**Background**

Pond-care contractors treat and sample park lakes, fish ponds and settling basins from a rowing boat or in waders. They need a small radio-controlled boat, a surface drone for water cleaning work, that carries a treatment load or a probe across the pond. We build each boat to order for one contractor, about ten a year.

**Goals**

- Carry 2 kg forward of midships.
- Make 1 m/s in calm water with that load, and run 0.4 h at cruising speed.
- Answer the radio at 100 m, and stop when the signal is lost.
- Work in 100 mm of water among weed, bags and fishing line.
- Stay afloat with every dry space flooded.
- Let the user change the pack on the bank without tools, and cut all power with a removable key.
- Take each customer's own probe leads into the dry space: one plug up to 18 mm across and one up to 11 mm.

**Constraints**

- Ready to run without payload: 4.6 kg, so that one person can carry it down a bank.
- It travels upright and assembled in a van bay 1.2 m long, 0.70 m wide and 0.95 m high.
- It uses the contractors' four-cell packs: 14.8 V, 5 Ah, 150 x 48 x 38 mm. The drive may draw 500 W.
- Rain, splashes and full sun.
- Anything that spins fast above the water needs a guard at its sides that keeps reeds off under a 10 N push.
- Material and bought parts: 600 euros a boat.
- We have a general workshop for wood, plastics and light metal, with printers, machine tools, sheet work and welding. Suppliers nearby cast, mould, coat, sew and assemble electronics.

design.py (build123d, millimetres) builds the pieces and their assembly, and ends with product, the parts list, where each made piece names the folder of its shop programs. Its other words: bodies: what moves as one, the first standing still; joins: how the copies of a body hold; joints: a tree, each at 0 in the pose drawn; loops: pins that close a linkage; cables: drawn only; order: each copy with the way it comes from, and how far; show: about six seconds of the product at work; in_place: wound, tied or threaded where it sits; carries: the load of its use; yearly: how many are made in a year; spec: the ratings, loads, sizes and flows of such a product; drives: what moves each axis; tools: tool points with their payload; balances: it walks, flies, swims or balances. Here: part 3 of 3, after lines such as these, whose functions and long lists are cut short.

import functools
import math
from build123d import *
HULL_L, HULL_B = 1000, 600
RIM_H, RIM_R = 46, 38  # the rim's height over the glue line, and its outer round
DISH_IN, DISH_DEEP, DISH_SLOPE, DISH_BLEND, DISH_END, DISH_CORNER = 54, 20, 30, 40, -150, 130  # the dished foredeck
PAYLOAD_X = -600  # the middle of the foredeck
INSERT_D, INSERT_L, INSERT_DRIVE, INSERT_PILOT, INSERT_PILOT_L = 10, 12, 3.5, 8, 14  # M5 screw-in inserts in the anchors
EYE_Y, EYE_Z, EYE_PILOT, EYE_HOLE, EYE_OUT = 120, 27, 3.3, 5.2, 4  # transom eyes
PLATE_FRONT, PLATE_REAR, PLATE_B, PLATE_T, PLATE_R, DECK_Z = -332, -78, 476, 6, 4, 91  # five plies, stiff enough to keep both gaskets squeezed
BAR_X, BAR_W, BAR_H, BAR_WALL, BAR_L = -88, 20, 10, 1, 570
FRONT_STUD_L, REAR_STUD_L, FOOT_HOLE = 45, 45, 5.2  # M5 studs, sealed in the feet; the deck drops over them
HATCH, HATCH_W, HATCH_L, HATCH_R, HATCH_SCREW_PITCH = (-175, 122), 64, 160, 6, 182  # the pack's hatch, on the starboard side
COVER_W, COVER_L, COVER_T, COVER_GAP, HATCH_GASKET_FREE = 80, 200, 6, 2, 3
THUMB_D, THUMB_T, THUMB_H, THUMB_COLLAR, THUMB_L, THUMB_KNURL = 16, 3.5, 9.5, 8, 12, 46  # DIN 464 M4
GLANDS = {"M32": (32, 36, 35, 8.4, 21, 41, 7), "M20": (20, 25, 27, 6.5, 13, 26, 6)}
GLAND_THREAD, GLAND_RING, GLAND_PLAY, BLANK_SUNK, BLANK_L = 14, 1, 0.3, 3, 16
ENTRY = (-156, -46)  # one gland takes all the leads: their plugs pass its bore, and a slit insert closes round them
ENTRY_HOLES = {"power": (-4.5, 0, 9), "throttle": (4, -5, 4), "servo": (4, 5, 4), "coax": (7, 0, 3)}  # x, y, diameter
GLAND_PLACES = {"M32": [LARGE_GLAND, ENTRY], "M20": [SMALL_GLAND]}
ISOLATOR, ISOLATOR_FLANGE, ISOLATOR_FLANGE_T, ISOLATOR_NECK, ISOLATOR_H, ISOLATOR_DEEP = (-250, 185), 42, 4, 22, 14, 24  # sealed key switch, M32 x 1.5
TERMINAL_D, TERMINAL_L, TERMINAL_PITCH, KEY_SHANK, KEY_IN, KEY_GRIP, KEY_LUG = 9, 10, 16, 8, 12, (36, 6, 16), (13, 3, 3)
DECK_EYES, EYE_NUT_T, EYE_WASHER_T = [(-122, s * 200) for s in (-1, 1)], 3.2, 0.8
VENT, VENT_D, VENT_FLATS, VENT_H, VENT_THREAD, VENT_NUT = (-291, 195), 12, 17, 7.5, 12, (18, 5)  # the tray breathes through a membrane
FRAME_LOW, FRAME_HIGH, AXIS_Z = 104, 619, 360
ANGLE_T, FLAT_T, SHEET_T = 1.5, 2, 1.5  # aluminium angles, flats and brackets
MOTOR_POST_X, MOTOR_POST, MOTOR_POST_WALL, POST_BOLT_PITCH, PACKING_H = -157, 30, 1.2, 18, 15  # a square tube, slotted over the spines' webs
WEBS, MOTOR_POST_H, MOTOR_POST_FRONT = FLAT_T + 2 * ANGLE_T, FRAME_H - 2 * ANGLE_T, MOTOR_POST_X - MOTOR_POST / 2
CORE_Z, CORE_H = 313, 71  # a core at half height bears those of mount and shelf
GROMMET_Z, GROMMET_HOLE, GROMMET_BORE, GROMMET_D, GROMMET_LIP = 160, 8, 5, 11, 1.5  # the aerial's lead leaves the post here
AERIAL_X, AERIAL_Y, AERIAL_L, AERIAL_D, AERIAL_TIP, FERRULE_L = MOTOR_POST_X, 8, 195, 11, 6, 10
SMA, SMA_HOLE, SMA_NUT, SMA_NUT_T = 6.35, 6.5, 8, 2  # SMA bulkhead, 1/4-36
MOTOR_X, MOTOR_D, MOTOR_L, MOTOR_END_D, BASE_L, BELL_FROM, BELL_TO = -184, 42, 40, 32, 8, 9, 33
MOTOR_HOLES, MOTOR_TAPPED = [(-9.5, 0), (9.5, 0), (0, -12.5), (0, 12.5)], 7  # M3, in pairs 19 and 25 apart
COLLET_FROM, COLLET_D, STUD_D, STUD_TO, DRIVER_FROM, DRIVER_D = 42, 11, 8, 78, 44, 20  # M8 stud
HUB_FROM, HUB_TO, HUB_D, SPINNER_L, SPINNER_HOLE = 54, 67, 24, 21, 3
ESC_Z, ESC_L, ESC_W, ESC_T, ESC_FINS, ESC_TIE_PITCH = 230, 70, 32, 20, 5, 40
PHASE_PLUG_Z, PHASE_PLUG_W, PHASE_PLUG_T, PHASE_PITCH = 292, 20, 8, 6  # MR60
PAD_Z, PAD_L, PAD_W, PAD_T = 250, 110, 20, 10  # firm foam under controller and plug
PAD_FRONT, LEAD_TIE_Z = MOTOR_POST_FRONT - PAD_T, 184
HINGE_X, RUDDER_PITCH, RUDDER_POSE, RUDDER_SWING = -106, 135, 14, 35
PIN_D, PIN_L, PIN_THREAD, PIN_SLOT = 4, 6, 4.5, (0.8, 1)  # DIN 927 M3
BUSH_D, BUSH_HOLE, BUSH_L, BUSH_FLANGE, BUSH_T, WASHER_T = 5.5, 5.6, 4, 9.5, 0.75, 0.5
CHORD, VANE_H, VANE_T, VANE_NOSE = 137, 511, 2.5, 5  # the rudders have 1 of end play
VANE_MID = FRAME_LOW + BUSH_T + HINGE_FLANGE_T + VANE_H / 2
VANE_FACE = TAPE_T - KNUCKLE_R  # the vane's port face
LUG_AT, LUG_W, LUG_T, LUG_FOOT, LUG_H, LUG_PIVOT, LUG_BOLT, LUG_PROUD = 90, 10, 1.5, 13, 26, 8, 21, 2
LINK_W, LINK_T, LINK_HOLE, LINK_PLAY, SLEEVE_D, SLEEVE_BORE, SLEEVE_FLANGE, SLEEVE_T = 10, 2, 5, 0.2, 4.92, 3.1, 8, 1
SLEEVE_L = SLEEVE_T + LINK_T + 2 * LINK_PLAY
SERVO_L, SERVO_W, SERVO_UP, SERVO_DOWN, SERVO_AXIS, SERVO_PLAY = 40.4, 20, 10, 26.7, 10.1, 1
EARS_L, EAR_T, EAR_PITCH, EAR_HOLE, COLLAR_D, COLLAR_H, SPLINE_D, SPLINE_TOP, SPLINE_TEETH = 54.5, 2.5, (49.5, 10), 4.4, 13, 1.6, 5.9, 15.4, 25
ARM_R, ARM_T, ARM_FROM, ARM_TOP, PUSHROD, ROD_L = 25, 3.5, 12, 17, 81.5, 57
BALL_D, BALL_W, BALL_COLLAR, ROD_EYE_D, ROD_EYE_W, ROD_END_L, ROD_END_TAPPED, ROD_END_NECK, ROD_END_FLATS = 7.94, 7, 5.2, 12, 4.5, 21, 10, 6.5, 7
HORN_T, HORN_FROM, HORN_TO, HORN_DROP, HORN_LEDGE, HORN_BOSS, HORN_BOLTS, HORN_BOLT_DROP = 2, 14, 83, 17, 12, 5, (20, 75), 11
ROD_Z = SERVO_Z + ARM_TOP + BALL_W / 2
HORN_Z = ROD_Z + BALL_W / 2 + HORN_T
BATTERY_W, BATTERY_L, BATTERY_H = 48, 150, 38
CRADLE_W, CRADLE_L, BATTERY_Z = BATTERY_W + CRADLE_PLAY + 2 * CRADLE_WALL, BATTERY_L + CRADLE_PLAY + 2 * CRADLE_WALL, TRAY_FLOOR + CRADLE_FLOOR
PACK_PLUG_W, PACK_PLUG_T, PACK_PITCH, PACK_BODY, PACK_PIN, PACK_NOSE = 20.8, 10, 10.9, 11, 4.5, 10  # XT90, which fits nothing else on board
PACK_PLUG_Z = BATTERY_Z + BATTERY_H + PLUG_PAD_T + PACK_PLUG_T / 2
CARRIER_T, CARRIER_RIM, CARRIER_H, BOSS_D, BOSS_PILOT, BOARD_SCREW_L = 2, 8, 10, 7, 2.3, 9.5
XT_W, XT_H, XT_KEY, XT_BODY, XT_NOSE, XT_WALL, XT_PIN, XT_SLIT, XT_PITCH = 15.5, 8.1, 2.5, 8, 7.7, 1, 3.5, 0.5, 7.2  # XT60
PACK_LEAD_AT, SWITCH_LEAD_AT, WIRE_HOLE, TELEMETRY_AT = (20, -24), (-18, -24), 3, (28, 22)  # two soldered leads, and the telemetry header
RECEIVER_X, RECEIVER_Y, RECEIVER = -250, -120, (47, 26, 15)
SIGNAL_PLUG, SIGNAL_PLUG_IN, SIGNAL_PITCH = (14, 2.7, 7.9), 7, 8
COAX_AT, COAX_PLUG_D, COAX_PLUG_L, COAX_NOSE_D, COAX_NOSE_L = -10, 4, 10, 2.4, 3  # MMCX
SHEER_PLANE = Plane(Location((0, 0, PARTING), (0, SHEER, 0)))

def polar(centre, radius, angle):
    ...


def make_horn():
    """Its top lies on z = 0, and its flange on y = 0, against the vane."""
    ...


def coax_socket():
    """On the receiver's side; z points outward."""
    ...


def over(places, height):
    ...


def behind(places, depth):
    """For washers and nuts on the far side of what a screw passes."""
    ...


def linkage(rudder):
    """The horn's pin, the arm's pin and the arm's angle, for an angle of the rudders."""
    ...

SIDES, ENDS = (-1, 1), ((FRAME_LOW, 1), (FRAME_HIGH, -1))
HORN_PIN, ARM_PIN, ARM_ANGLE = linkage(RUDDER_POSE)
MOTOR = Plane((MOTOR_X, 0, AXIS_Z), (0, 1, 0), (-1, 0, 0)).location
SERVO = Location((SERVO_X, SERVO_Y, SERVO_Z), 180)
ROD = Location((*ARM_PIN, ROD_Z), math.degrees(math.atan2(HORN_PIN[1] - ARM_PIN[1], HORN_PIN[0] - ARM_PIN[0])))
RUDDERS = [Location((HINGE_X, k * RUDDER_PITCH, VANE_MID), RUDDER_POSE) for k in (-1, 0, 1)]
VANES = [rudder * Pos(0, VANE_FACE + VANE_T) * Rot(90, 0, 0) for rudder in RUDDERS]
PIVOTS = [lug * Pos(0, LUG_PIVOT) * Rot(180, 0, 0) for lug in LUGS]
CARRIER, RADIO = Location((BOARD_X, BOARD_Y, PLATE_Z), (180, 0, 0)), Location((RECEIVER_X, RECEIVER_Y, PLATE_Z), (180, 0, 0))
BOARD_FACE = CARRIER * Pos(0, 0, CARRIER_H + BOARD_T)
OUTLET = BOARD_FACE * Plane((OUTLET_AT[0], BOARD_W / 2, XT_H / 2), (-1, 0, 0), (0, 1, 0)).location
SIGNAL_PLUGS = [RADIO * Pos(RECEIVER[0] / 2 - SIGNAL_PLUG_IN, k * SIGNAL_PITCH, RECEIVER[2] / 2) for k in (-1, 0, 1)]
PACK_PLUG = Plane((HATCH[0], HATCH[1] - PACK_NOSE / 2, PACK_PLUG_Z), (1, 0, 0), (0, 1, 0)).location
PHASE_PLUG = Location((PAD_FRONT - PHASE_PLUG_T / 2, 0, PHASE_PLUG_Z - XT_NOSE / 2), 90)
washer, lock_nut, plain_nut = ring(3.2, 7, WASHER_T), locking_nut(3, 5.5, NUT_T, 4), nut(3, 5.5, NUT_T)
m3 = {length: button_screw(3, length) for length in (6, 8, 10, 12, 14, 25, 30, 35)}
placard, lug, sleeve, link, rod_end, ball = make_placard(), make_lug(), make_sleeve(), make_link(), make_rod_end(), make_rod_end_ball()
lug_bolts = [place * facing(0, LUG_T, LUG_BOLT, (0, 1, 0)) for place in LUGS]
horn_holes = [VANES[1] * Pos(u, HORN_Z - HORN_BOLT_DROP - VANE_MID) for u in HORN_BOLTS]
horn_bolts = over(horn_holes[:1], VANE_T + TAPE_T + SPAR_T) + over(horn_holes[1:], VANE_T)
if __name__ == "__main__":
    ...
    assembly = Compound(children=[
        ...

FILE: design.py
        *[place * washer for place in behind(lug_bolts, LUG_T + VANE_T)],  # Lug washer
        *[place * lock_nut for place in behind(lug_bolts, LUG_T + VANE_T + WASHER_T)],  # Lug nut
        *[place * sleeve for place in PIVOTS],  # Sleeve
        *[place * Pos(0, 0, SLEEVE_T + LINK_PLAY) * Rot(0, 0, 90 + up * RUDDER_POSE) * link for place, up in zip(PIVOTS[2:4], (1, -1))],  # Link
        *[place * washer for place in over(PIVOTS, SLEEVE_L)],  # Pivot washer
        *[place * m3[10] for place in over(PIVOTS, SLEEVE_L + WASHER_T)],  # Pivot bolt
        *[place * lock_nut for place in behind(PIVOTS, LUG_T)],  # Pivot nut
        RUDDERS[1] * Pos(0, VANE_FACE + VANE_T, HORN_Z - VANE_MID) * make_horn(),  # Horn-1
        horn_holes[0] * Pos(0, 0, VANE_T) * washer,  # Horn spacer-1
        *[place * washer for place in horn_bolts],  # Horn washer
        *[place * m3[12] for place in over(horn_bolts, WASHER_T)],  # Horn bolt
        *[place * lock_nut for place in behind(horn_holes, HORN_T)],  # Horn nut
    ])


# ---------------------------------------------------------------- product


def made(material, finish, *names, **more):
    return {name: {"folder": name.lower().replace(" ", "_"), "material": material, "finish": finish, **more} for name in names}


def standard(code, *names, finish="stainless steel"):
    return {name: {"bought": code, "finish": finish} for name in names}


def unit(name, bought, material, finish, grams, *threads, **more):
    return {name: {"bought": bought, "material": material, "finish": finish, "grams": grams, **({"threads": list(threads)} if threads else {}), **more}}


def thread(male, d, pitch, start, end, at=(0, 0)):
    return {"male": male, "d": d, "pitch": pitch, "from": [*at, start], "to": [*at, end]}


def copies(name, *numbers):
    """Name-1 to Name-n for one number, and from the first to the last for two."""
    return [f"{name}-{k}" for k in range(numbers[0] if len(numbers) > 1 else 1, numbers[-1] + 1)]


def joined(how, piece, *others):
    return [[other, piece, how] for other in others]


def point(place):
    return [round(v, 3) for v in place.position]


def way(place, sign=1):
    return [round(sign * v, 5) for v in Plane(place).z_dir]


def put(names, way, travel=40):
    return {"put": [names] if isinstance(names, str) else names, "from": list(way), "travel": travel}


def hinge(name, on, moves, at, **more):
    return {"name": name, "type": "hinge", "on": on, "moves": moves, "at": list(at), "axis": ABOVE, **more}


def cable(d, finish, *through):
    return {"d": d, "finish": finish, "through": [["hull", list(at), list(heading)] for at, heading in through]}


ABOVE, BELOW, AHEAD, ASTERN, PORT, STARBOARD = [0, 0, 1], [0, 0, -1], [-1, 0, 0], [1, 0, 0], [0, -1, 0], [0, 1, 0]
DECK_UP, VANE_PORT, VANE_STARBOARD = way(SHEER_PLANE.location), way(VANES[1]), way(VANES[1], -1)
ROD_AFT, ROD_FORE = way(ROD * Rot(0, 90, 0)), way(ROD * Rot(0, 90, 0), -1)
GREEN, ORANGE, ORANGE_PAINT, ALLOY, SHEET_ALLOY = "#6b8c5a plastic", "#f7a414 plastic", "#f4914a paint", "aluminium 6063-T6", "aluminium 5052-H32"
MOTOR_NAME = "brushless outrunner motor 4240, 620 KV, 14.8 V, 500 W, shaft 5"
SERVO_NAME = "waterproof hobby servo, standard size, digital, steel gears, 3.2 N m at 7.4 V"
ISOLATOR_NAME = "battery isolator switch with removable key, 60 A, 24 V, sealed, IP67, M32 x 1.5"
ROD_END_NAME = "steel ball link, tapped M3, bore 3"
AERIAL_NAME = "whip aerial 2.4 GHz, 5 dBi, SMA, 195 long"
TIE_NAME, LONG_TIE_NAME = (f"cable tie 3.6 x {length}, nylon, 180 N" for length in (200, 300))
GLAND_GRAMS = {"M32": (32, 5.5), "M20": (13, 2)}
THRUST = 22  # N, at full throttle on a fresh pack
RUDDER_NAMES, VANE_NAMES, CARD_NAMES = ["port rudder", "middle rudder", "starboard rudder"], ["Outer vane-1", "Middle vane-1", "Outer vane-2"], ["Placard-1", "Edge strip-1", "Placard-2"]
TAPE_NAMES = ["Vane tape-1", "Middle vane tape-1", "Vane tape-2"]
SPAR_NAMES, DECK_STUDS = ["Spar-1", "Middle spar-1", "Spar-2"], [*copies("Front deck stud", 2), *copies("Rear deck stud", 2)]
MOTOR_PARTS = ["Motor base-1", "Motor stator-1", "Motor bearing-1", "Motor bearing-2", "Motor bell-1", "Motor cap-1", "Motor shaft-1", "Motor clip-1"]
GLAND_COPIES = lambda kind: [name for size, places in GLAND_PLACES.items() for name in copies(f"{kind} {size}", len(places))]
RUDDER_RANGE = [-RUDDER_SWING - RUDDER_POSE, RUDDER_SWING - RUDDER_POSE]
SERVO_RANGE = [math.trunc(100 * (linkage(side * RUDDER_SWING)[2] - ARM_ANGLE)) / 100 for side in SIDES]


def pair(name, k):
    """The two copies on rudder k, bottom and top."""
    return copies(name, 2 * k + 1, 2 * k + 2)


def rudder_steps(k):
    """All of a rudder but its top pin, which goes in through the top rail."""
    bottom, top = pair("Hinge plug", k)
    steps = [{"put": [SPAR_NAMES[k]]}, put(f"Spar tube-{k + 1}", ABOVE, VANE_H + 10), put([TAPE_NAMES[k]] + ["Horn spacer-1"] * (k == 1), VANE_STARBOARD)]
    steps += [put(VANE_NAMES[k], VANE_STARBOARD), put(bottom, BELOW), put(top, ABOVE), put(pair("Hinge pin", k)[0], BELOW)]
    steps += [put(CARD_NAMES[k], VANE_STARBOARD if k == 2 else VANE_PORT), put(pair("Lug", k), VANE_PORT), put(pair("Lug bolt", k), VANE_PORT)]
    steps += [put(pair("Lug washer", k), VANE_STARBOARD), put(pair("Lug nut", k), VANE_STARBOARD)]
    if k == 1:
        steps += [put("Horn-1", VANE_STARBOARD), put(copies("Horn washer", 2), VANE_PORT), put(copies("Horn bolt", 2), VANE_PORT), put(copies("Horn nut", 2), VANE_STARBOARD)]
    return steps


def hang_steps(k):
    """The rudder leans aft of the top rail, drops into its bottom bush, is swung upright and pinned."""
    heel = [HINGE_X + BUSH_FLANGE / 2, (k - 1) * RUDDER_PITCH, FRAME_LOW + BUSH_T]
    return [{"put": [f"@{RUDDER_NAMES[k]}"], "turn": {"at": heel, "axis": STARBOARD, "angle": 1.5}, "path": [[0.2, 0, 8], [150, 0, 0]]}, put(pair("Hinge pin", k)[1], ABOVE)]


def link_steps(first, outward, inward):
    """The bottom link (1) or the top link (2), with its three pivots."""
    three = lambda name: copies(name, 6)[first - 1 :: 2]
    return [put(three("Sleeve"), outward, 10), put(f"Link-{first}", outward, 10), put(three("Pivot washer"), outward, 10), put(three("Pivot bolt"), outward, 15), put(three("Pivot nut"), inward, 8)]


def side_post_steps(k, inward, outward):
    rivets = copies("Rivet", 2 * k - 1, 2 * k) + copies("Rivet", 2 * k + 3, 2 * k + 4)
    return [{"put": [f"Side post-{k}"]}, put([f"Post bracket-{k}", f"Post bracket-{k + 2}"], inward), put(rivets, outward)]


# Supply. The pack gives 16.8 V when fresh and 14.8 V on average; 27 A at full throttle and 29 A at most, by the speed controller's limit: battery
# lead, XT90, pack lead, power board (40 A fuse), switch lead and isolator, back to the board, XT60, power lead, speed
# controller (60 A), three phase leads, motor. The isolator's key cuts both drives. Pack lead and switch lead are soldered
# to the board, and no power plug fits another's socket. The controller's regulator gives 7.4 V and 6 A: throttle lead,
# receiver (0.1 A), servo lead, servo (0.8 A at full helm, 4 A stalled). The throttle lead also carries the controller's
# pulse, and the servo lead the servo's. The board's divider reports the pack's voltage by the telemetry lead, and the
# coaxial lead joins receiver and aerial. There are no brakes or encoders. The pack comes out by the hatch to be charged.
# All else hangs on the deck plate, so with the pack unplugged the deck lifts off its studs with no lead to hold it.
GLAND_TOP, GLAND_END = DECK_Z + GLANDS["M32"][2], DECK_Z - GLAND_THREAD
ESC_X, ESC_FOOT, PHASE_X, PHASE_Z = PAD_FRONT - ESC_T / 2, ESC_Z - ESC_L / 2, PAD_FRONT - PHASE_PLUG_T / 2, point(PHASE_PLUG)[2]
TELEMETRY_END, THROTTLE_END, SERVO_END = [(point(place * Pos(SIGNAL_PLUG[0], 0)), AHEAD) for place in SIGNAL_PLUGS]
NOOK, WIRE_BEND = (MOTOR_POST_FRONT - 4, PAD_W / 2 + 2.5), 14  # beside the pad, behind the controller


def through_gland(lead):
    x, y, _ = ENTRY_HOLES[lead]
    return [((ENTRY[0] + x, ENTRY[1] + y, z), BELOW) for z in (GLAND_TOP, GLAND_END)]


def off_board(at, side):
    """A wire leaves its pad downward, and turns to starboard."""
    x, y, z = point(BOARD_FACE * Pos(at[0] + side * XT_PITCH / 2, at[1]))
    return ((x, y, z), BELOW), ((x, y + WIRE_BEND, z - WIRE_BEND), STARBOARD)


def battery_lead(side, finish):
    x, end = HATCH[0] + side * PACK_PITCH / 2, HATCH[1] - BATTERY_L / 2
    return cable(4, finish, ((x, end + 5, BATTERY_Z + BATTERY_H), (0, 0.9, 0.4)), ((x, end + 30, PACK_PLUG_Z), STARBOARD), ((x, point(PACK_PLUG)[1] - PACK_BODY, PACK_PLUG_Z), STARBOARD))


def pack_lead(side, finish):
    """Its loop lets the plug be lifted out of the hatch."""
    centre, radius = (HATCH[0] - 20, HATCH[1] + 30), 20 + side * PACK_PITCH / 2
    loop = [((*polar(centre, radius, angle), PACK_PLUG_Z), heading) for angle, heading in ((180, STARBOARD), (90, ASTERN), (0, PORT))]
    return cable(4, finish, *off_board(PACK_LEAD_AT, -side), *loop, ((centre[0] + radius, point(PACK_PLUG)[1] + PACK_NOSE + PACK_BODY, PACK_PLUG_Z), PORT))


def switch_lead(side):
    terminal = ISOLATOR[0] + side * TERMINAL_PITCH / 2, ISOLATOR[1] - TERMINAL_D / 2, DECK_Z - ISOLATOR_DEEP - TERMINAL_L / 2
    return cable(4, "red rubber", *off_board(SWITCH_LEAD_AT, side), (terminal, STARBOARD))

CABLES = [
    # battery lead and pack lead, plus and minus, and switch lead, out and back: 2.5 mm2 silicone wire
    *[lead(side, finish) for lead in (battery_lead, pack_lead) for side, finish in zip(SIDES, ("red rubber", "black rubber"))],
    *[switch_lead(side) for side in SIDES],
    # power lead, 2 x 2.5 mm2 in a silicone sheath
    cable(9, "#2f6fc4 rubber", ((ESC_X, 0, ESC_FOOT), BELOW), ((ESC_X, 0, LEAD_TIE_Z), BELOW), ((-176, -23, 155), (0.56, -0.82, -0.05)), *through_gland("power"),
          ((-191, -50, 44), AHEAD), ((-218, -50, 47), (-0.97, 0, 0.25)), ((point(OUTLET)[0], -18, 66), (0, 0.95, 0.3)), (point(OUTLET * Pos(0, 0, XT_NOSE + XT_BODY)), STARBOARD)),
    # phase leads, from the controller to their socket and from their plug to the motor
    *[cable(3.5, finish, ((PHASE_X, k * PHASE_PITCH, start), ABOVE), ((x, k * PHASE_PITCH, end), ABOVE))
      for k, finish in zip((-1, 0, 1), ("red rubber", "yellow rubber", "black rubber"))
      for start, x, end in ((ESC_Z + ESC_L / 2, PHASE_X, PHASE_Z - XT_BODY), (PHASE_Z + XT_NOSE + XT_BODY, MOTOR_X - BASE_L / 2, AXIS_Z - MOTOR_D / 2 + 1.5))],
    # throttle lead, three cores
    cable(4, "black rubber", ((ESC_X, 5 - ESC_W / 2, ESC_FOOT), BELOW), ((-178, -34, 172), (0.6, -0.75, -0.25)), ((-153, -52, 146), (0.25, -0.1, -0.95)), *through_gland("throttle"),
          ((-154, -66, 60), PORT), ((-160, -100, 63), (-0.45, -0.85, 0.2)), ((-192, RECEIVER_Y, 75), (-0.98, 0, 0.2)), THROTTLE_END),
    # servo lead, three cores; it runs down the motor post, under three ties
    cable(4, "black rubber", (point(SERVO * Pos(SERVO_AXIS, 0, 4 - SERVO_DOWN)), AHEAD), ((-203, 35, 299), BELOW), ((-186, 23, 278), (0.68, -0.48, -0.55)), ((*NOOK, ESC_Z + ESC_TIE_PITCH / 2 + 4), BELOW),
          ((*NOOK, ESC_FOOT + 5), BELOW), ((NOOK[0], -8, 177), (0, -0.9, -0.4)), ((-164, -29, 165), (0.6, -0.55, -0.55)), *through_gland("servo"),
          ((-156, -60, 51), PORT), ((-152, -100, 53), (-0.2, -0.95, 0.15)), ((-188, RECEIVER_Y - SIGNAL_PITCH, 73), (-0.96, 0, 0.28)), SERVO_END),
    # telemetry lead
    cable(2.5, "black rubber", (point(BOARD_FACE * Pos(*TELEMETRY_AT, 8)), BELOW), ((-221, 19, 55), (0.2, -0.98, 0)), ((-205, -50, 62), (0.15, -0.98, 0.1)), ((-200, -94, 73), (0, -0.97, 0.25)), TELEMETRY_END),
    # coaxial lead, down the inside of the motor post
    cable(3, "black rubber", ((AERIAL_X, AERIAL_Y, FRAME_HIGH - ANGLE_T - 10), BELOW), ((AERIAL_X, AERIAL_Y, 560), BELOW), ((AERIAL_X, 4, GROMMET_Z + 14), BELOW),
          ((MOTOR_POST_X, -10, GROMMET_Z), PORT), ((MOTOR_POST_X, -19, GROMMET_Z), PORT), ((-147, -42, 146), (0.1, -0.55, -0.83)), *through_gland("coax"),
          ((-146, -62, 42), PORT), ((-165, -78, 42), AHEAD), ((-240, -76, 72), (-0.95, 0, 0.3)), (point(RADIO * coax_socket() * Pos(0, 0, COAX_PLUG_L)), PORT)),
]

# Cords lash the rear bar down: three turns from each deck eye to a knot on the quarter, and from there to the transom eye.
for side in SIDES:
    eye, knot = (DECK_EYES[0][0], side * DECK_EYES[1][1], DECK_Z + 11), (-4, side * 222, 76)
    CABLES += [cable(3, "#e9e2d6 plastic", (eye, (1, 0, 0.2)), ((BAR_X, side * (205 + 7 * k), DECK_Z + BAR_H + 2), ASTERN), ((-38, side * (216 + 4 * k), 94), (1, 0, -0.2)), (knot, (0.7, 0, -0.7))) for k in (-1, 0, 1)]
    CABLES += [cable(3, "#e9e2d6 plastic", (knot, (0.6, -side * 0.6, -0.5)), ((6, side * (EYE_Y + 6), EYE_Z + 4), (0, -side, -0.3)))]
    CABLES += [cable(3, "#e9e2d6 plastic", (knot, (0.6, side * 0.2, -0.8)), ((3, side * 240, 40), BELOW))] * (side < 0)  # the port cord's loose end


product = {
    "name": "Radio-controlled airboat",
    "yearly": 10,
    "balances": True,
    "pieces": {
        **made("foam", "#d9dde0 plastic", "Lower core", "Upper core"),
        **made("foam", "black rubber", "Gasket", "Hatch gasket", "Controller pad", "Plug pad"),  # closed-cell EPDM sponge for the gaskets and EVA foam for the pads
        **made("foam", "light grey plastic", "Vane tape", "Middle vane tape"),  # double-sided acrylic foam tape
        **made("fabric", GREEN, "Bottom skin", "Deck skin"),  # PVC-coated tarpaulin, which the maker folds round the core by hand
        **made("fabric", GREEN, "Load loop"),  # strips of the same tarpaulin
        **made("fabric", "#c4c6c8 plastic", "Port patch", "Starboard patch", "Port quarter patch", "Starboard quarter patch"),  # self-adhesive cloth tape
        **made("plywood", "plywood", "Anchor", "Eye block"),
        **made("plywood", ORANGE_PAINT, "Deck plate", "Hatch cover", "Bottom rail", "Top rail"),
        **made("ABS", "light grey plastic", "Tray", "Cradle", "Board carrier", "Post fork", "Post core"),
        **made("ABS", "#e8e4ea plastic", "Placard", "Edge strip"),
        **made("ASA", ORANGE, "Hoop half", "Outer vane", "Middle vane"),
        **made("ABS", "white plastic", "Spine block", "Foot", "Pillar"),
        **made("acetal (POM)", "black plastic", "Tube plug", "Bar plug"),
        **made(ALLOY, "#eba077 paint", "Front tube"),
        **made(ALLOY, "aluminium", "Rear bar", "Spine", "Aerial spine", "Front strut", "Centre post", "Packing", "Motor post", "Motor mount", "Side post", "Spar tube"),
        **made(SHEET_ALLOY, "aluminium", "Post bracket", "Servo shelf", "Horn", "Spar", "Middle spar"),
        **made("aluminium 6061-T6", "aluminium", "Hinge plug"),
        **made(SHEET_ALLOY, ORANGE_PAINT, "Link"),
        **made("stainless steel 304", "stainless steel", "Lug"),
        **made("brass C360", "brass", "Sleeve", "Hatch nut"),
        **made("FR4", "green plastic", "Power board"),
        # Arm screw, Arm ball screw, the motor screws, hinge pins and deck studs are set with thread locker, which their codes don't say
        **standard("ISO7380 M3x6", "Arm screw"),
        **standard("ISO7380 M3x8", "Motor screw"),
        **standard("ISO7380 M3x10", "Web bolt", "Hoop bolt", "Pivot bolt", "Lug bolt"),
        **standard("ISO7380 M3x12", "Arm ball screw", "Horn bolt"),
        **standard("ISO7380 M3x14", "Servo bolt", "Horn ball bolt"),
        **standard("ISO7380 M3x25", "Tube bolt", "Bar bolt"),
        **standard("ISO7380 M3x30", "Frame bolt"),
        **standard("ISO7380 M3x35", "Post bolt"),
        **standard("ISO4762 M3x40", "Mount bolt", "Shelf bolt"),
        **standard(f"ROD M5x{FRONT_STUD_L}", "Front deck stud"),
        **standard(f"ROD M5x{REAR_STUD_L}", "Rear deck stud"),
        **standard("ISO7040 M5", "Deck nut"),
        **standard("ISO10642 M3x12", "Rail screw"),
        **standard(f"TAPPING 2.9x{BOARD_SCREW_L}", "Board screw"),
        **standard("ISO10511 M3", "Plate nut", "Shelf nut", "Web nut", "Post nut", "Hoop nut", "Frame nut", "Rail nut", "Mount nut", "Servo nut", "Horn ball nut", "Lug nut", "Pivot nut", "Horn nut"),
        **standard("ISO10511 M4", "Eye lock nut"),
        **standard("ISO4032 M3", "Jam nut"),
        **standard("ISO4032 M4", "Eye nut"),
        **standard("ISO7089 M3", "Plate washer", "Hoop washer", "Servo washer", "Lug washer", "Pivot washer", "Horn washer", "Horn spacer"),
        **standard("NYLON M3", "Frame washer", finish="white plastic"),
        **standard("NYLON M4", "Eye washer", finish="white plastic"),
        **standard(f"ROD M3x{ROD_L}", "Pushrod"),
        **unit("Insert", "screw-in insert for wood, M5 x 12, stainless", "stainless steel 303", "stainless steel", 3, thread(False, 5, 0.8, -INSERT_L, -INSERT_DRIVE), thread(True, INSERT_D, -3, 0, -INSERT_L)),
        **unit("Transom eye", "screw eye 5 x 30, eye 10, wood thread, black zinc plated steel", "zinc steel", "blackened steel", 11.4, thread(True, 5, -2.2, -21, 0)),
        **unit("Deck eye", "screw eye M4 x 20, eye 6, zinc plated steel", "zinc steel", "zinc steel", 3.7, thread(True, 4, 0.7, -18, 0)),
        **unit("Rivet", "blind rivet 3.2 x 6, dome, aluminium, grip 1.5 to 3.5", "aluminium AlMg3.5", "aluminium", 0.34, set=True),
        **unit("Bush", "flanged plain bush 4 x 5.5 x 4, flange 9.5, plastic", "filled pa6 with solid lubricant", "dark grey plastic", 0.12),
        **unit("Hinge pin", "slotted shoulder screw DIN 927 M3 x 6, shoulder 4, stainless", "stainless steel 303", "stainless steel", 0.8, thread(True, 3, 0.5, 0, -PIN_THREAD)),
        **unit("Thumb screw", "knurled thumb screw M4 x 12, with collar, head 16 x 9.5", "stainless steel 303", "stainless steel", 8.7, thread(True, 4, 0.7, 0, -THUMB_L)),
        **unit("Dowel", "wood dowel 8 x 30, beech, fluted", "beech", "beech", 1),
        **unit("Post grommet", "rubber grommet for an 8 mm hole, bore 5, EPDM", "rubber EPDM", "black rubber", 0.35, flexible=True),
        **unit("Servo grommet", "servo mounting grommet with brass eyelet, M3, EPDM", "rubber EPDM", "black rubber", 0.3, flexible=True),
        **{k: v for size, (d, *_) in GLANDS.items() for k, v in unit(f"Gland {size}", f"cable gland {size} x 1.5, long thread, nylon, IP68", "pa6", "white plastic", GLAND_GRAMS[size][0], thread(True, d, 1.5, 0, -GLAND_THREAD)).items()},
        **{k: v for size, (d, *_, high) in GLANDS.items() for k, v in unit(f"Gland nut {size}", f"gland locknut {size} x 1.5, nylon", "pa6", "white plastic", GLAND_GRAMS[size][1], thread(False, d, 1.5, 0, high)).items()},
        **unit("Vent", "membrane vent plug M12 x 1.5, nylon, IP68", "pa6", "white plastic", 2.5, thread(True, VENT_D, 1.5, 0, -VENT_THREAD)),
        **unit("Vent nut", "gland locknut M12 x 1.5, nylon", "pa6", "white plastic", 1, thread(False, VENT_D, 1.5, 0, VENT_NUT[1])),
        **unit("Entry insert", "slit sealing insert for a cable gland M32, holes 9, 4, 4 and 3, EPDM", "rubber EPDM", "black rubber", 4.5),
        **unit("Large blanking plug", "blanking plug 21 for a cable gland", "pa6", "black plastic", 3),
        **unit("Small blanking plug", "blanking plug 13 for a cable gland", "pa6", "black plastic", 1.5),
        **unit("Spine tie", TIE_NAME, "pa66", "white plastic", 1, flexible=True),
        **unit("Controller tie", LONG_TIE_NAME, "pa66", "white plastic", 1, flexible=True),
        **unit("Plug tie", LONG_TIE_NAME, "pa66", "white plastic", 1, flexible=True),
        **unit("Lead tie", TIE_NAME, "pa66", "white plastic", 1, flexible=True),
        **unit("Battery strap", "hook-and-loop battery strap 25 x 250", "pa6", "black plastic", 5, flexible=True),
        **unit("Motor base", MOTOR_NAME, "aluminium 6061", "aluminium", 18, *[thread(False, 3, 0.5, 0, MOTOR_TAPPED, at) for at in MOTOR_HOLES]),
        **unit("Motor stator", MOTOR_NAME, "copper on silicon steel", "copper", 56),
        **unit("Motor bearing", MOTOR_NAME, "bearing steel", "steel", 1.9),
        **unit("Motor bell", MOTOR_NAME, "steel and neodymium", "black paint", 42),
        **unit("Motor cap", MOTOR_NAME, "aluminium 6061", "aluminium", 11),
        **unit("Motor shaft", MOTOR_NAME, "hardened steel", "steel", 9),
        **unit("Motor clip", MOTOR_NAME, "spring steel", "blackened steel", 0.2),
        **unit("Collet", "collet clamp for a propeller, shaft 5, stud M8", "aluminium 7075", "aluminium", 4.5, thread(True, STUD_D, 1.25, HUB_TO - 5, STUD_TO)),
        **unit("Prop driver", "propeller adapter drive washer, bore 8", "aluminium 7075", "aluminium", 6),
        **unit("Spinner nut", "propeller spinner nut M8", "aluminium 7075", "aluminium", 8, thread(False, STUD_D, 1.25, 0, STUD_TO - HUB_TO + 1.5)),
        **unit("Propeller", "two-blade propeller 13 x 4 in, bore 8", "PA6-GF30", "#8b8d90 plastic", 30),
        **unit("Speed controller", "waterproof brushless speed controller 60 A, 14.8 V, with 7.4 V 6 A regulator, low-voltage cut-off and settable battery current limit", "aluminium and epoxy", "#9a705c plastic", 62),
        **unit("Phase socket", "MR60 socket, three poles, 60 A", "pa6 and brass", "#e0b020 plastic", 4),
        **unit("Phase plug", "MR60 plug, three poles, 60 A", "pa6 and brass", "#e0b020 plastic", 4),
        **unit("Servo case", SERVO_NAME, "pa6, glass-filled", "black plastic", 63),
        **unit("Servo output", SERVO_NAME, "steel", "brass", 2, thread(False, 3, 0.5, SPLINE_TOP - 6, SPLINE_TOP)),
        **unit("Servo arm", "servo arm, 25 teeth, M3 hole at 25", "aluminium 6061", "aluminium", 3, thread(False, 3, 0.5, ARM_TOP - ARM_T, ARM_TOP, (ARM_R, 0))),
        **unit("Rod end", ROD_END_NAME, "zinc steel", "zinc steel", 4.5, {"male": False, "d": 3, "pitch": 0.5, "from": [ROD_END_L, 0, 0], "to": [ROD_END_L - ROD_END_TAPPED, 0, 0]}),
        **unit("Rod end ball", ROD_END_NAME, "bearing steel", "chrome", 1.5),
        **unit("Aerial", AERIAL_NAME, "TPE on brass", "black plastic", 16),
        **unit("Aerial ferrule", AERIAL_NAME, "brass", "brass", 2.5, thread(False, SMA, 0.706, 0, 6)),
        **unit("Aerial socket", "SMA bulkhead socket on a coaxial lead", "brass", "brass", 3, thread(True, SMA, 0.706, 0, 11)),
        **unit("Aerial nut", "SMA nut 1/4-36", "brass", "brass", 0.4, thread(False, SMA, 0.706, 0, SMA_NUT_T)),
        **unit("Battery", "lithium-polymer pack, 4 cells, 14.8 V, 5 Ah, 30 C, with protection board and thermistor", "lithium-polymer cells in shrink film", "#2b4f9e plastic", 520),
        **unit("Receiver", "radio receiver 2.4 GHz, 7.4 V, with failsafe and voltage telemetry", "ABS", "black plastic", 15),
        **unit("Signal plug", "servo plug, three poles", "pa6", "black plastic", 0.4),
        **unit("Coax plug", "MMCX plug on a coaxial lead", "brass", "brass", 0.7),
        **unit("Fuse holder", "board holder for a maxi blade fuse, Keystone 3555-2, 50 A", "pa6 and brass", "black plastic", 7),
        **unit("Fuse", "maxi blade fuse ISO 8820-3 type E, 40 A, 32 V", "pa6 and zinc", "#e07818 plastic", 5.7),
        **unit("Board socket", "XT60PW-F board socket, 60 A", "pa6 and brass", "#e0b020 plastic", 4),
        **unit("Lead plug", "XT60 plug, 60 A", "pa6 and brass", "#e0b020 plastic", 3.5),
        **unit("Battery socket", "XT90 socket, 90 A", "pa6 and brass", "#e0b020 plastic", 7),
        **unit("Pack plug", "XT90 plug, 90 A", "pa6 and brass", "#e0b020 plastic", 7),
        **unit("Isolator", ISOLATOR_NAME, "pa6, glass-filled, and copper", "black plastic", 48, thread(True, GLANDS["M32"][0], 1.5, 0, -GLAND_THREAD)),
        **unit("Isolator key", ISOLATOR_NAME, "pa6", "red plastic", 4),
        **unit("Isolator nut", "gland locknut M32 x 1.5, nylon", "pa6", "white plastic", GLAND_GRAMS["M32"][1], thread(False, GLANDS["M32"][0], 1.5, 0, GLANDS["M32"][-1])),
    },
    "bodies": {
        "hull": [],
        "propeller": ["Motor bell-1", "Motor cap-1", "Motor shaft-1", "Motor clip-1", "Collet-1", "Prop driver-1", "Propeller-1", "Spinner nut-1"],
        "servo arm": ["Servo output-1", "Servo arm-1", "Arm screw-1", "Rod end ball-1", "Arm ball screw-1"],
        "pushrod": ["Pushrod-1", *copies("Rod end", 2), *copies("Jam nut", 2)],
        **{
            name: [SPAR_NAMES[k], f"Spar tube-{k + 1}", TAPE_NAMES[k], VANE_NAMES[k], CARD_NAMES[k]]
            + [copy for kind in ("Hinge plug", "Hinge pin", "Lug", "Lug bolt", "Lug washer", "Lug nut", "Sleeve", "Pivot washer", "Pivot bolt", "Pivot nut") for copy in pair(kind, k)]
            + ["Horn-1", "Horn spacer-1", *copies("Horn washer", 2), *copies("Horn bolt", 2), *copies("Horn nut", 2), "Rod end ball-2", "Horn ball bolt-1", "Horn ball nut-1"] * (k == 1)
            for k, name in enumerate(RUDDER_NAMES)
        },
        "bottom link": ["Link-1"],
        "top link": ["Link-2"],
    },
    "joins": [
        *joined("glue", "Lower core-1", "Upper core-1", *copies("Dowel", 2), *copies("Eye block", 2), "Bottom skin-1", "Tray-1"),
        *joined("glue", "Upper core-1", *copies("Anchor", 4), "Deck skin-1"),
        *joined("glue", "Deck skin-1", "Bottom skin-1", "Port patch-1", "Starboard patch-1", "Port quarter patch-1", "Starboard quarter patch-1", "Tray-1", *copies("Load loop", 4)),
        *joined("glue", "Tray-1", "Gasket-1", "Cradle-1", "Pillar-1"),
        *joined("glue", "Port patch-1", "Foot-1", "Foot-3"),
        *joined("glue", "Starboard patch-1", "Foot-2", "Foot-4"),
        *[[stud, foot, "glue"] for stud, foot in zip(DECK_STUDS, copies("Foot", 4))],  # epoxy fills the foot round its stud, down to the insert
        *joined("glue", "Deck plate-1", "Bottom rail-1", "Spine block-1", "Board carrier-1", "Hatch gasket-1", *copies("Hatch nut", 2)),
        ["Plug pad-1", "Battery-1", "glue"],
        ["Receiver-1", "Deck plate-1", "glue"],  # a self-adhesive hook-and-loop pad
        *joined("glue", "Deck plate-1", *copies("Frame bolt", 6), *copies("Deck eye", 2)),  # silicone sealant in each hole inside the gasket
        *joined("glue", "Lower core-1", *copies("Transom eye", 2)),  # silicone sealant
        *joined("glue", "Motor post-1", *copies("Post fork", 2), "Post core-1", "Controller pad-1"),
        *[[packing, spine, "glue"] for packing, spine in zip(copies("Packing", 2), copies("Aerial spine", 2))],
        *joined("solder", "Power board-1", "Fuse holder-1", "Board socket-1"),
        # Fuse and plugs are held by their sprung contacts, and come out by hand
        ["Fuse-1", "Fuse holder-1", "press"],
        ["Battery socket-1", "Pack plug-1", "press"], ["Lead plug-1", "Board socket-1", "press"], ["Phase plug-1", "Phase socket-1", "press"],
        *joined("press", "Receiver-1", *copies("Signal plug", 3), "Coax plug-1"),
        # The dome nut squeezes the gland's seal onto plug or insert
        ["Large blanking plug-1", "Gland M32-1", "press"], ["Entry insert-1", "Gland M32-2", "press"], ["Small blanking plug-1", "Gland M20-1", "press"],
        *joined("glue", "Bottom rail-1", *copies("Bush", 3)),  # each bush is also shut in by its flange
        *joined("glue", "Top rail-1", *copies("Bush", 4, 6)),
        *joined("tie", "Aerial spine-2", *copies("Spine tie", 2)),
        *joined("tie", "Motor post-1", *copies("Controller tie", 2), "Plug tie-1", "Lead tie-1"),
        *joined("tie", "Battery strap-1", "Cradle-1", "Battery-1", "Pack plug-1"),
        *joined("tie", "Speed controller-1", *copies("Controller tie", 2)),
        ["Plug tie-1", "Phase plug-1", "tie"],
        ["Collet-1", "Motor shaft-1", "clamp"],
        *[join for k in range(3) for join in joined("glue", f"Spar tube-{k + 1}", SPAR_NAMES[k], *pair("Hinge plug", k)) + joined("glue", VANE_NAMES[k], TAPE_NAMES[k], CARD_NAMES[k])],
        *[[tape, spar, "glue"] for tape, spar in zip(TAPE_NAMES, SPAR_NAMES)],
    ],
    "joints": [
        {"name": "propeller", "type": "hinge", "on": "hull", "moves": "propeller", "at": point(MOTOR), "axis": AHEAD},
        hinge("steering", "hull", "servo arm", point(SERVO), range=SERVO_RANGE),
        hinge("pushrod", "servo arm", "pushrod", point(ROD)),  # both ends of the rod are ball links, which also let it roll
        *[hinge(name, "hull", name, point(place), range=RUDDER_RANGE) for name, place in zip(RUDDER_NAMES, RUDDERS)],
        hinge("bottom link", "middle rudder", "bottom link", point(PIVOTS[2])),
        hinge("top link", "middle rudder", "top link", point(PIVOTS[3])),
    ],
    "loops": [
        {"between": ["pushrod", "middle rudder"], "at": [*HORN_PIN, ROD_Z], "axis": ABOVE},
        *[{"between": [name, RUDDER_NAMES[k]], "at": point(PIVOTS[2 * k + end]), "axis": ABOVE} for end, name in enumerate(("bottom link", "top link")) for k in (0, 2)],
    ],
    "drives": [
        {"joint": "propeller", "by": ["Motor stator-1", "Motor bell-1"], "rated": 0.4, "peak": 0.5, "speed": 8500 * 6, "brake": False},  # full throttle on a fresh pack asks 0.39 N m and 450 W
        {"joint": "steering", "by": ["Servo case-1", "Servo output-1"], "rated": 1.05, "peak": 3.2, "speed": 460, "brake": False},  # either full helm at full throttle asks 0.63 N m
    ],
    "tools": [{"on": "Deck skin-1", "at": point(SHEER_PLANE.location * Pos(PAYLOAD_X, 0, RIM_H - DISH_DEEP)), "payload_kg": 2}],
    "carries": [{"on": ["Deck skin-1"], "newtons": 20}],
    "cables": CABLES,
    "order": [
        {"put": ["Lower core-1"]},
        put(copies("Eye block", 2), ABOVE),
        put(copies("Dowel", 2), DECK_UP),
        put("Upper core-1", DECK_UP, 60),
        put(copies("Anchor", 4), ABOVE),
        put(copies("Insert", 4), ABOVE),
        put("Bottom skin-1", [-v for v in DECK_UP], 100),
        put("Deck skin-1", DECK_UP, 80),
        put(["Port patch-1", "Starboard patch-1"], DECK_UP),
        put("Port quarter patch-1", PORT),
        put("Starboard quarter patch-1", STARBOARD),
        put(copies("Load loop", 4), DECK_UP),
        put(DECK_STUDS, ABOVE),
        put(copies("Foot", 4), ABOVE),
        put(copies("Transom eye", 2), ASTERN),
        put("Tray-1", ABOVE, 70),
        put(["Gasket-1", "Cradle-1", "Pillar-1"], ABOVE, 70),
        {"group": "board", "steps": [{"put": ["Power board-1"]}, put(["Fuse holder-1", "Board socket-1"], BELOW), put("Fuse-1", BELOW)]},
        {"group": "drive", "steps": [{"put": ["Motor mount-1"]}, put(MOTOR_PARTS, AHEAD), put(copies("Motor screw", 4), ASTERN)]},
        {"group": "servo", "steps": [{"put": ["Servo case-1", "Servo output-1"]}, put(copies("Servo grommet", 4), ABOVE, 10), put("Servo arm-1", ABOVE), put("Arm screw-1", ABOVE)]},
        {"group": "post", "steps": [{"put": ["Motor post-1"]}, put("Post core-1", BELOW, CORE_Z), put("Post fork-1", BELOW), put("Post fork-2", ABOVE), put("Post grommet-1", PORT)]},
        {"group": "head spine", "steps": [{"put": ["Aerial spine-2"]}, put("Packing-2", PORT), put("Aerial socket-1", BELOW), put("Aerial nut-1", ABOVE)]},
        {"group": "frame", "steps": [
            {"put": ["Aerial spine-1"]},
            put(["Centre post-1", "Packing-1"], STARBOARD),
            put("Spine-1", STARBOARD),
            put("Web bolt-3", PORT),
            put("Web nut-3", STARBOARD),
            put("@post", ABOVE),
            put("@head spine", ABOVE),
            put("Spine-2", ABOVE),
            put("Web bolt-6", PORT),
            put("Web nut-6", STARBOARD),
            put("@drive", AHEAD, 60),
            put("Servo shelf-1", STARBOARD),
            put([*copies("Post bolt", 4), *copies("Mount bolt", 2), *copies("Shelf bolt", 2)], STARBOARD, 50),
            put([*copies("Post nut", 4), *copies("Mount nut", 2), *copies("Shelf nut", 2)], PORT),
            put("@servo", STARBOARD),
            put(copies("Servo washer", 4), ABOVE, 10),
            put(copies("Servo bolt", 4), ABOVE, 15),
            put(copies("Servo nut", 4), BELOW, 10),
            put("Controller pad-1", AHEAD),
            put("Collet-1", AHEAD),
            put("Prop driver-1", AHEAD),
            put("Propeller-1", AHEAD),
            put("Spinner nut-1", AHEAD),
            put("Front strut-1", AHEAD),  # it comes out again, by its four bolts, to change the propeller
            put([*copies("Web bolt", 2), *copies("Web bolt", 4, 5)], PORT),
            put([*copies("Web nut", 2), *copies("Web nut", 4, 5)], STARBOARD),
            put("Speed controller-1", AHEAD),
            {"group": "phases", "steps": [{"put": ["Phase socket-1"]}, put("Phase plug-1", ABOVE)]},
            put("@phases", AHEAD),
            {"put": [*copies("Controller tie", 2), "Plug tie-1", "Lead tie-1", *copies("Spine tie", 2)], "in_place": "tied"},
            put("Hoop half-1", PORT),
            put("Hoop half-2", STARBOARD),
            put(copies("Hoop bolt", 8), ABOVE, 15),
            put(copies("Hoop washer", 8), BELOW, 10),
            put(copies("Hoop nut", 8), BELOW, 10),
        ]},
        *[{"group": name, "steps": rudder_steps(k)} for k, name in enumerate(RUDDER_NAMES)],
        {"group": "port post", "steps": side_post_steps(1, STARBOARD, PORT)},
        {"group": "starboard post", "steps": side_post_steps(2, PORT, STARBOARD)},
        {"group": "head rail", "steps": [{"put": ["Top rail-1"]}, put(copies("Bush", 4, 6), BELOW)]},
        {"group": "rod", "steps": [
            {"put": ["Pushrod-1"]},
            put("Jam nut-1", ROD_FORE), put("Jam nut-2", ROD_AFT),
            put(["Rod end-1", "Rod end ball-1"], ROD_FORE), put(["Rod end-2", "Rod end ball-2"], ROD_AFT),
        ]},
        {"group": "deck", "steps": [
            {"put": ["Deck plate-1"]},
            put(["Front tube-1", "Rear bar-1"], ABOVE),
            put(["Tube plug-1", "Bar plug-1"], PORT, 80),
            put(["Tube plug-2", "Bar plug-2"], STARBOARD, 80),
            put(copies("Plate washer", 4), BELOW),
            put([*copies("Tube bolt", 2), *copies("Bar bolt", 2)], BELOW),
            put(copies("Plate nut", 4), ABOVE),
            put([*GLAND_COPIES("Gland"), "Vent-1", *copies("Hatch nut", 2)], ABOVE),
            put(["Isolator-1", "Isolator key-1"], ABOVE, 50),
            put([*GLAND_COPIES("Gland nut"), "Vent nut-1", "Isolator nut-1"], BELOW),
            put(["Large blanking plug-1", "Small blanking plug-1", "Hatch gasket-1", *copies("Eye nut", 2)], ABOVE),
            put(copies("Deck eye", 2), ABOVE),
            put(copies("Eye washer", 2), BELOW),
            put(copies("Eye lock nut", 2), BELOW),
            put(["Bottom rail-1", "Spine block-1"], ABOVE),
            put(copies("Bush", 3), ABOVE),
            put("@frame", ABOVE),
            put(["@port post", "@starboard post"], ABOVE),
            {"put": copies("Frame bolt", 4), "path": [[0, 0, 35], [150, 0, 0]]},
            {"put": copies("Frame bolt", 5, 6), "path": [[0, 0, 35], [-150, 0, 0]]},
            put(copies("Frame washer", 6), BELOW),
            put(copies("Frame nut", 6), BELOW),
            put("@head rail", ABOVE),
            put(copies("Rail screw", 4), ABOVE),
            {"put": copies("Rail nut", 4), "path": [[0, 0, -15], [150, 0, 0]]},
            *[step for k in range(3) for step in hang_steps(k)],
            *link_steps(1, BELOW, ABOVE),
            *link_steps(2, ABOVE, BELOW),
            {"put": ["@rod"], "path": [[0, 20, 0], [0, 0, 40]]},
            put(["Arm ball screw-1", "Horn ball bolt-1"], ABOVE),
            put("Horn ball nut-1", BELOW),
            put(["Aerial ferrule-1", "Aerial-1"], ABOVE),
            put(["Board carrier-1", "Receiver-1"], BELOW),
            put("@board", BELOW),
            put(copies("Board screw", 4), BELOW),
            {"put": ["Lead plug-1"], "path": [[0, -15, 0], [0, 0, -40]]},
            {"put": copies("Signal plug", 3), "path": [[15, 0, 0], [0, 0, -40]]},
            {"put": ["Coax plug-1"], "path": [[0, 10, 0], [0, 0, -40]]},
            put("Entry insert-1", ABOVE),
        ]},
        put("@deck", ABOVE, 60),
        put(copies("Deck nut", 4), ABOVE),
        put("Battery-1", ABOVE, 70),
        put("Plug pad-1", ABOVE),
        {"group": "pack plugs", "steps": [{"put": ["Battery socket-1"]}, put("Pack plug-1", STARBOARD)]},
        put("@pack plugs", ABOVE),
        {"put": ["Battery strap-1"], "in_place": "tied"},
        {"put": ["Hatch cover-1"], "path": [[0, 0, 2], [0, COVER_L + 30, 0]]},
        put(copies("Thumb screw", 2), ABOVE),
    ],
    "show": [
        {"move": {"propeller": 720, "steering": round(linkage(0)[2] - ARM_ANGLE, 1)}, "seconds": 1.2, "steady": True},
        {"move": {"propeller": 1800, "steering": SERVO_RANGE[0]}, "seconds": 1.2, "steady": True},
        {"move": {"propeller": 3960, "steering": SERVO_RANGE[1]}, "seconds": 2.4, "steady": True},
        {"move": {"propeller": 5040, "steering": 0}, "seconds": 1.2, "steady": True},
    ],
    "spec": {
        "size": [None, HULL_B, None], "grams": 4600, "volts": 14.8, "watts": 500, "run_hours": 0.4,
        "loads": [
            {"on": "Motor base-1", "newtons": THRUST, "way": AHEAD, "at": point(MOTOR)},
            {"on": "Middle vane-1", "newtons": THRUST / 3, "way": VANE_PORT, "at": point(VANES[1] * Pos(0.4 * CHORD, 0))},
        ],
    },
}
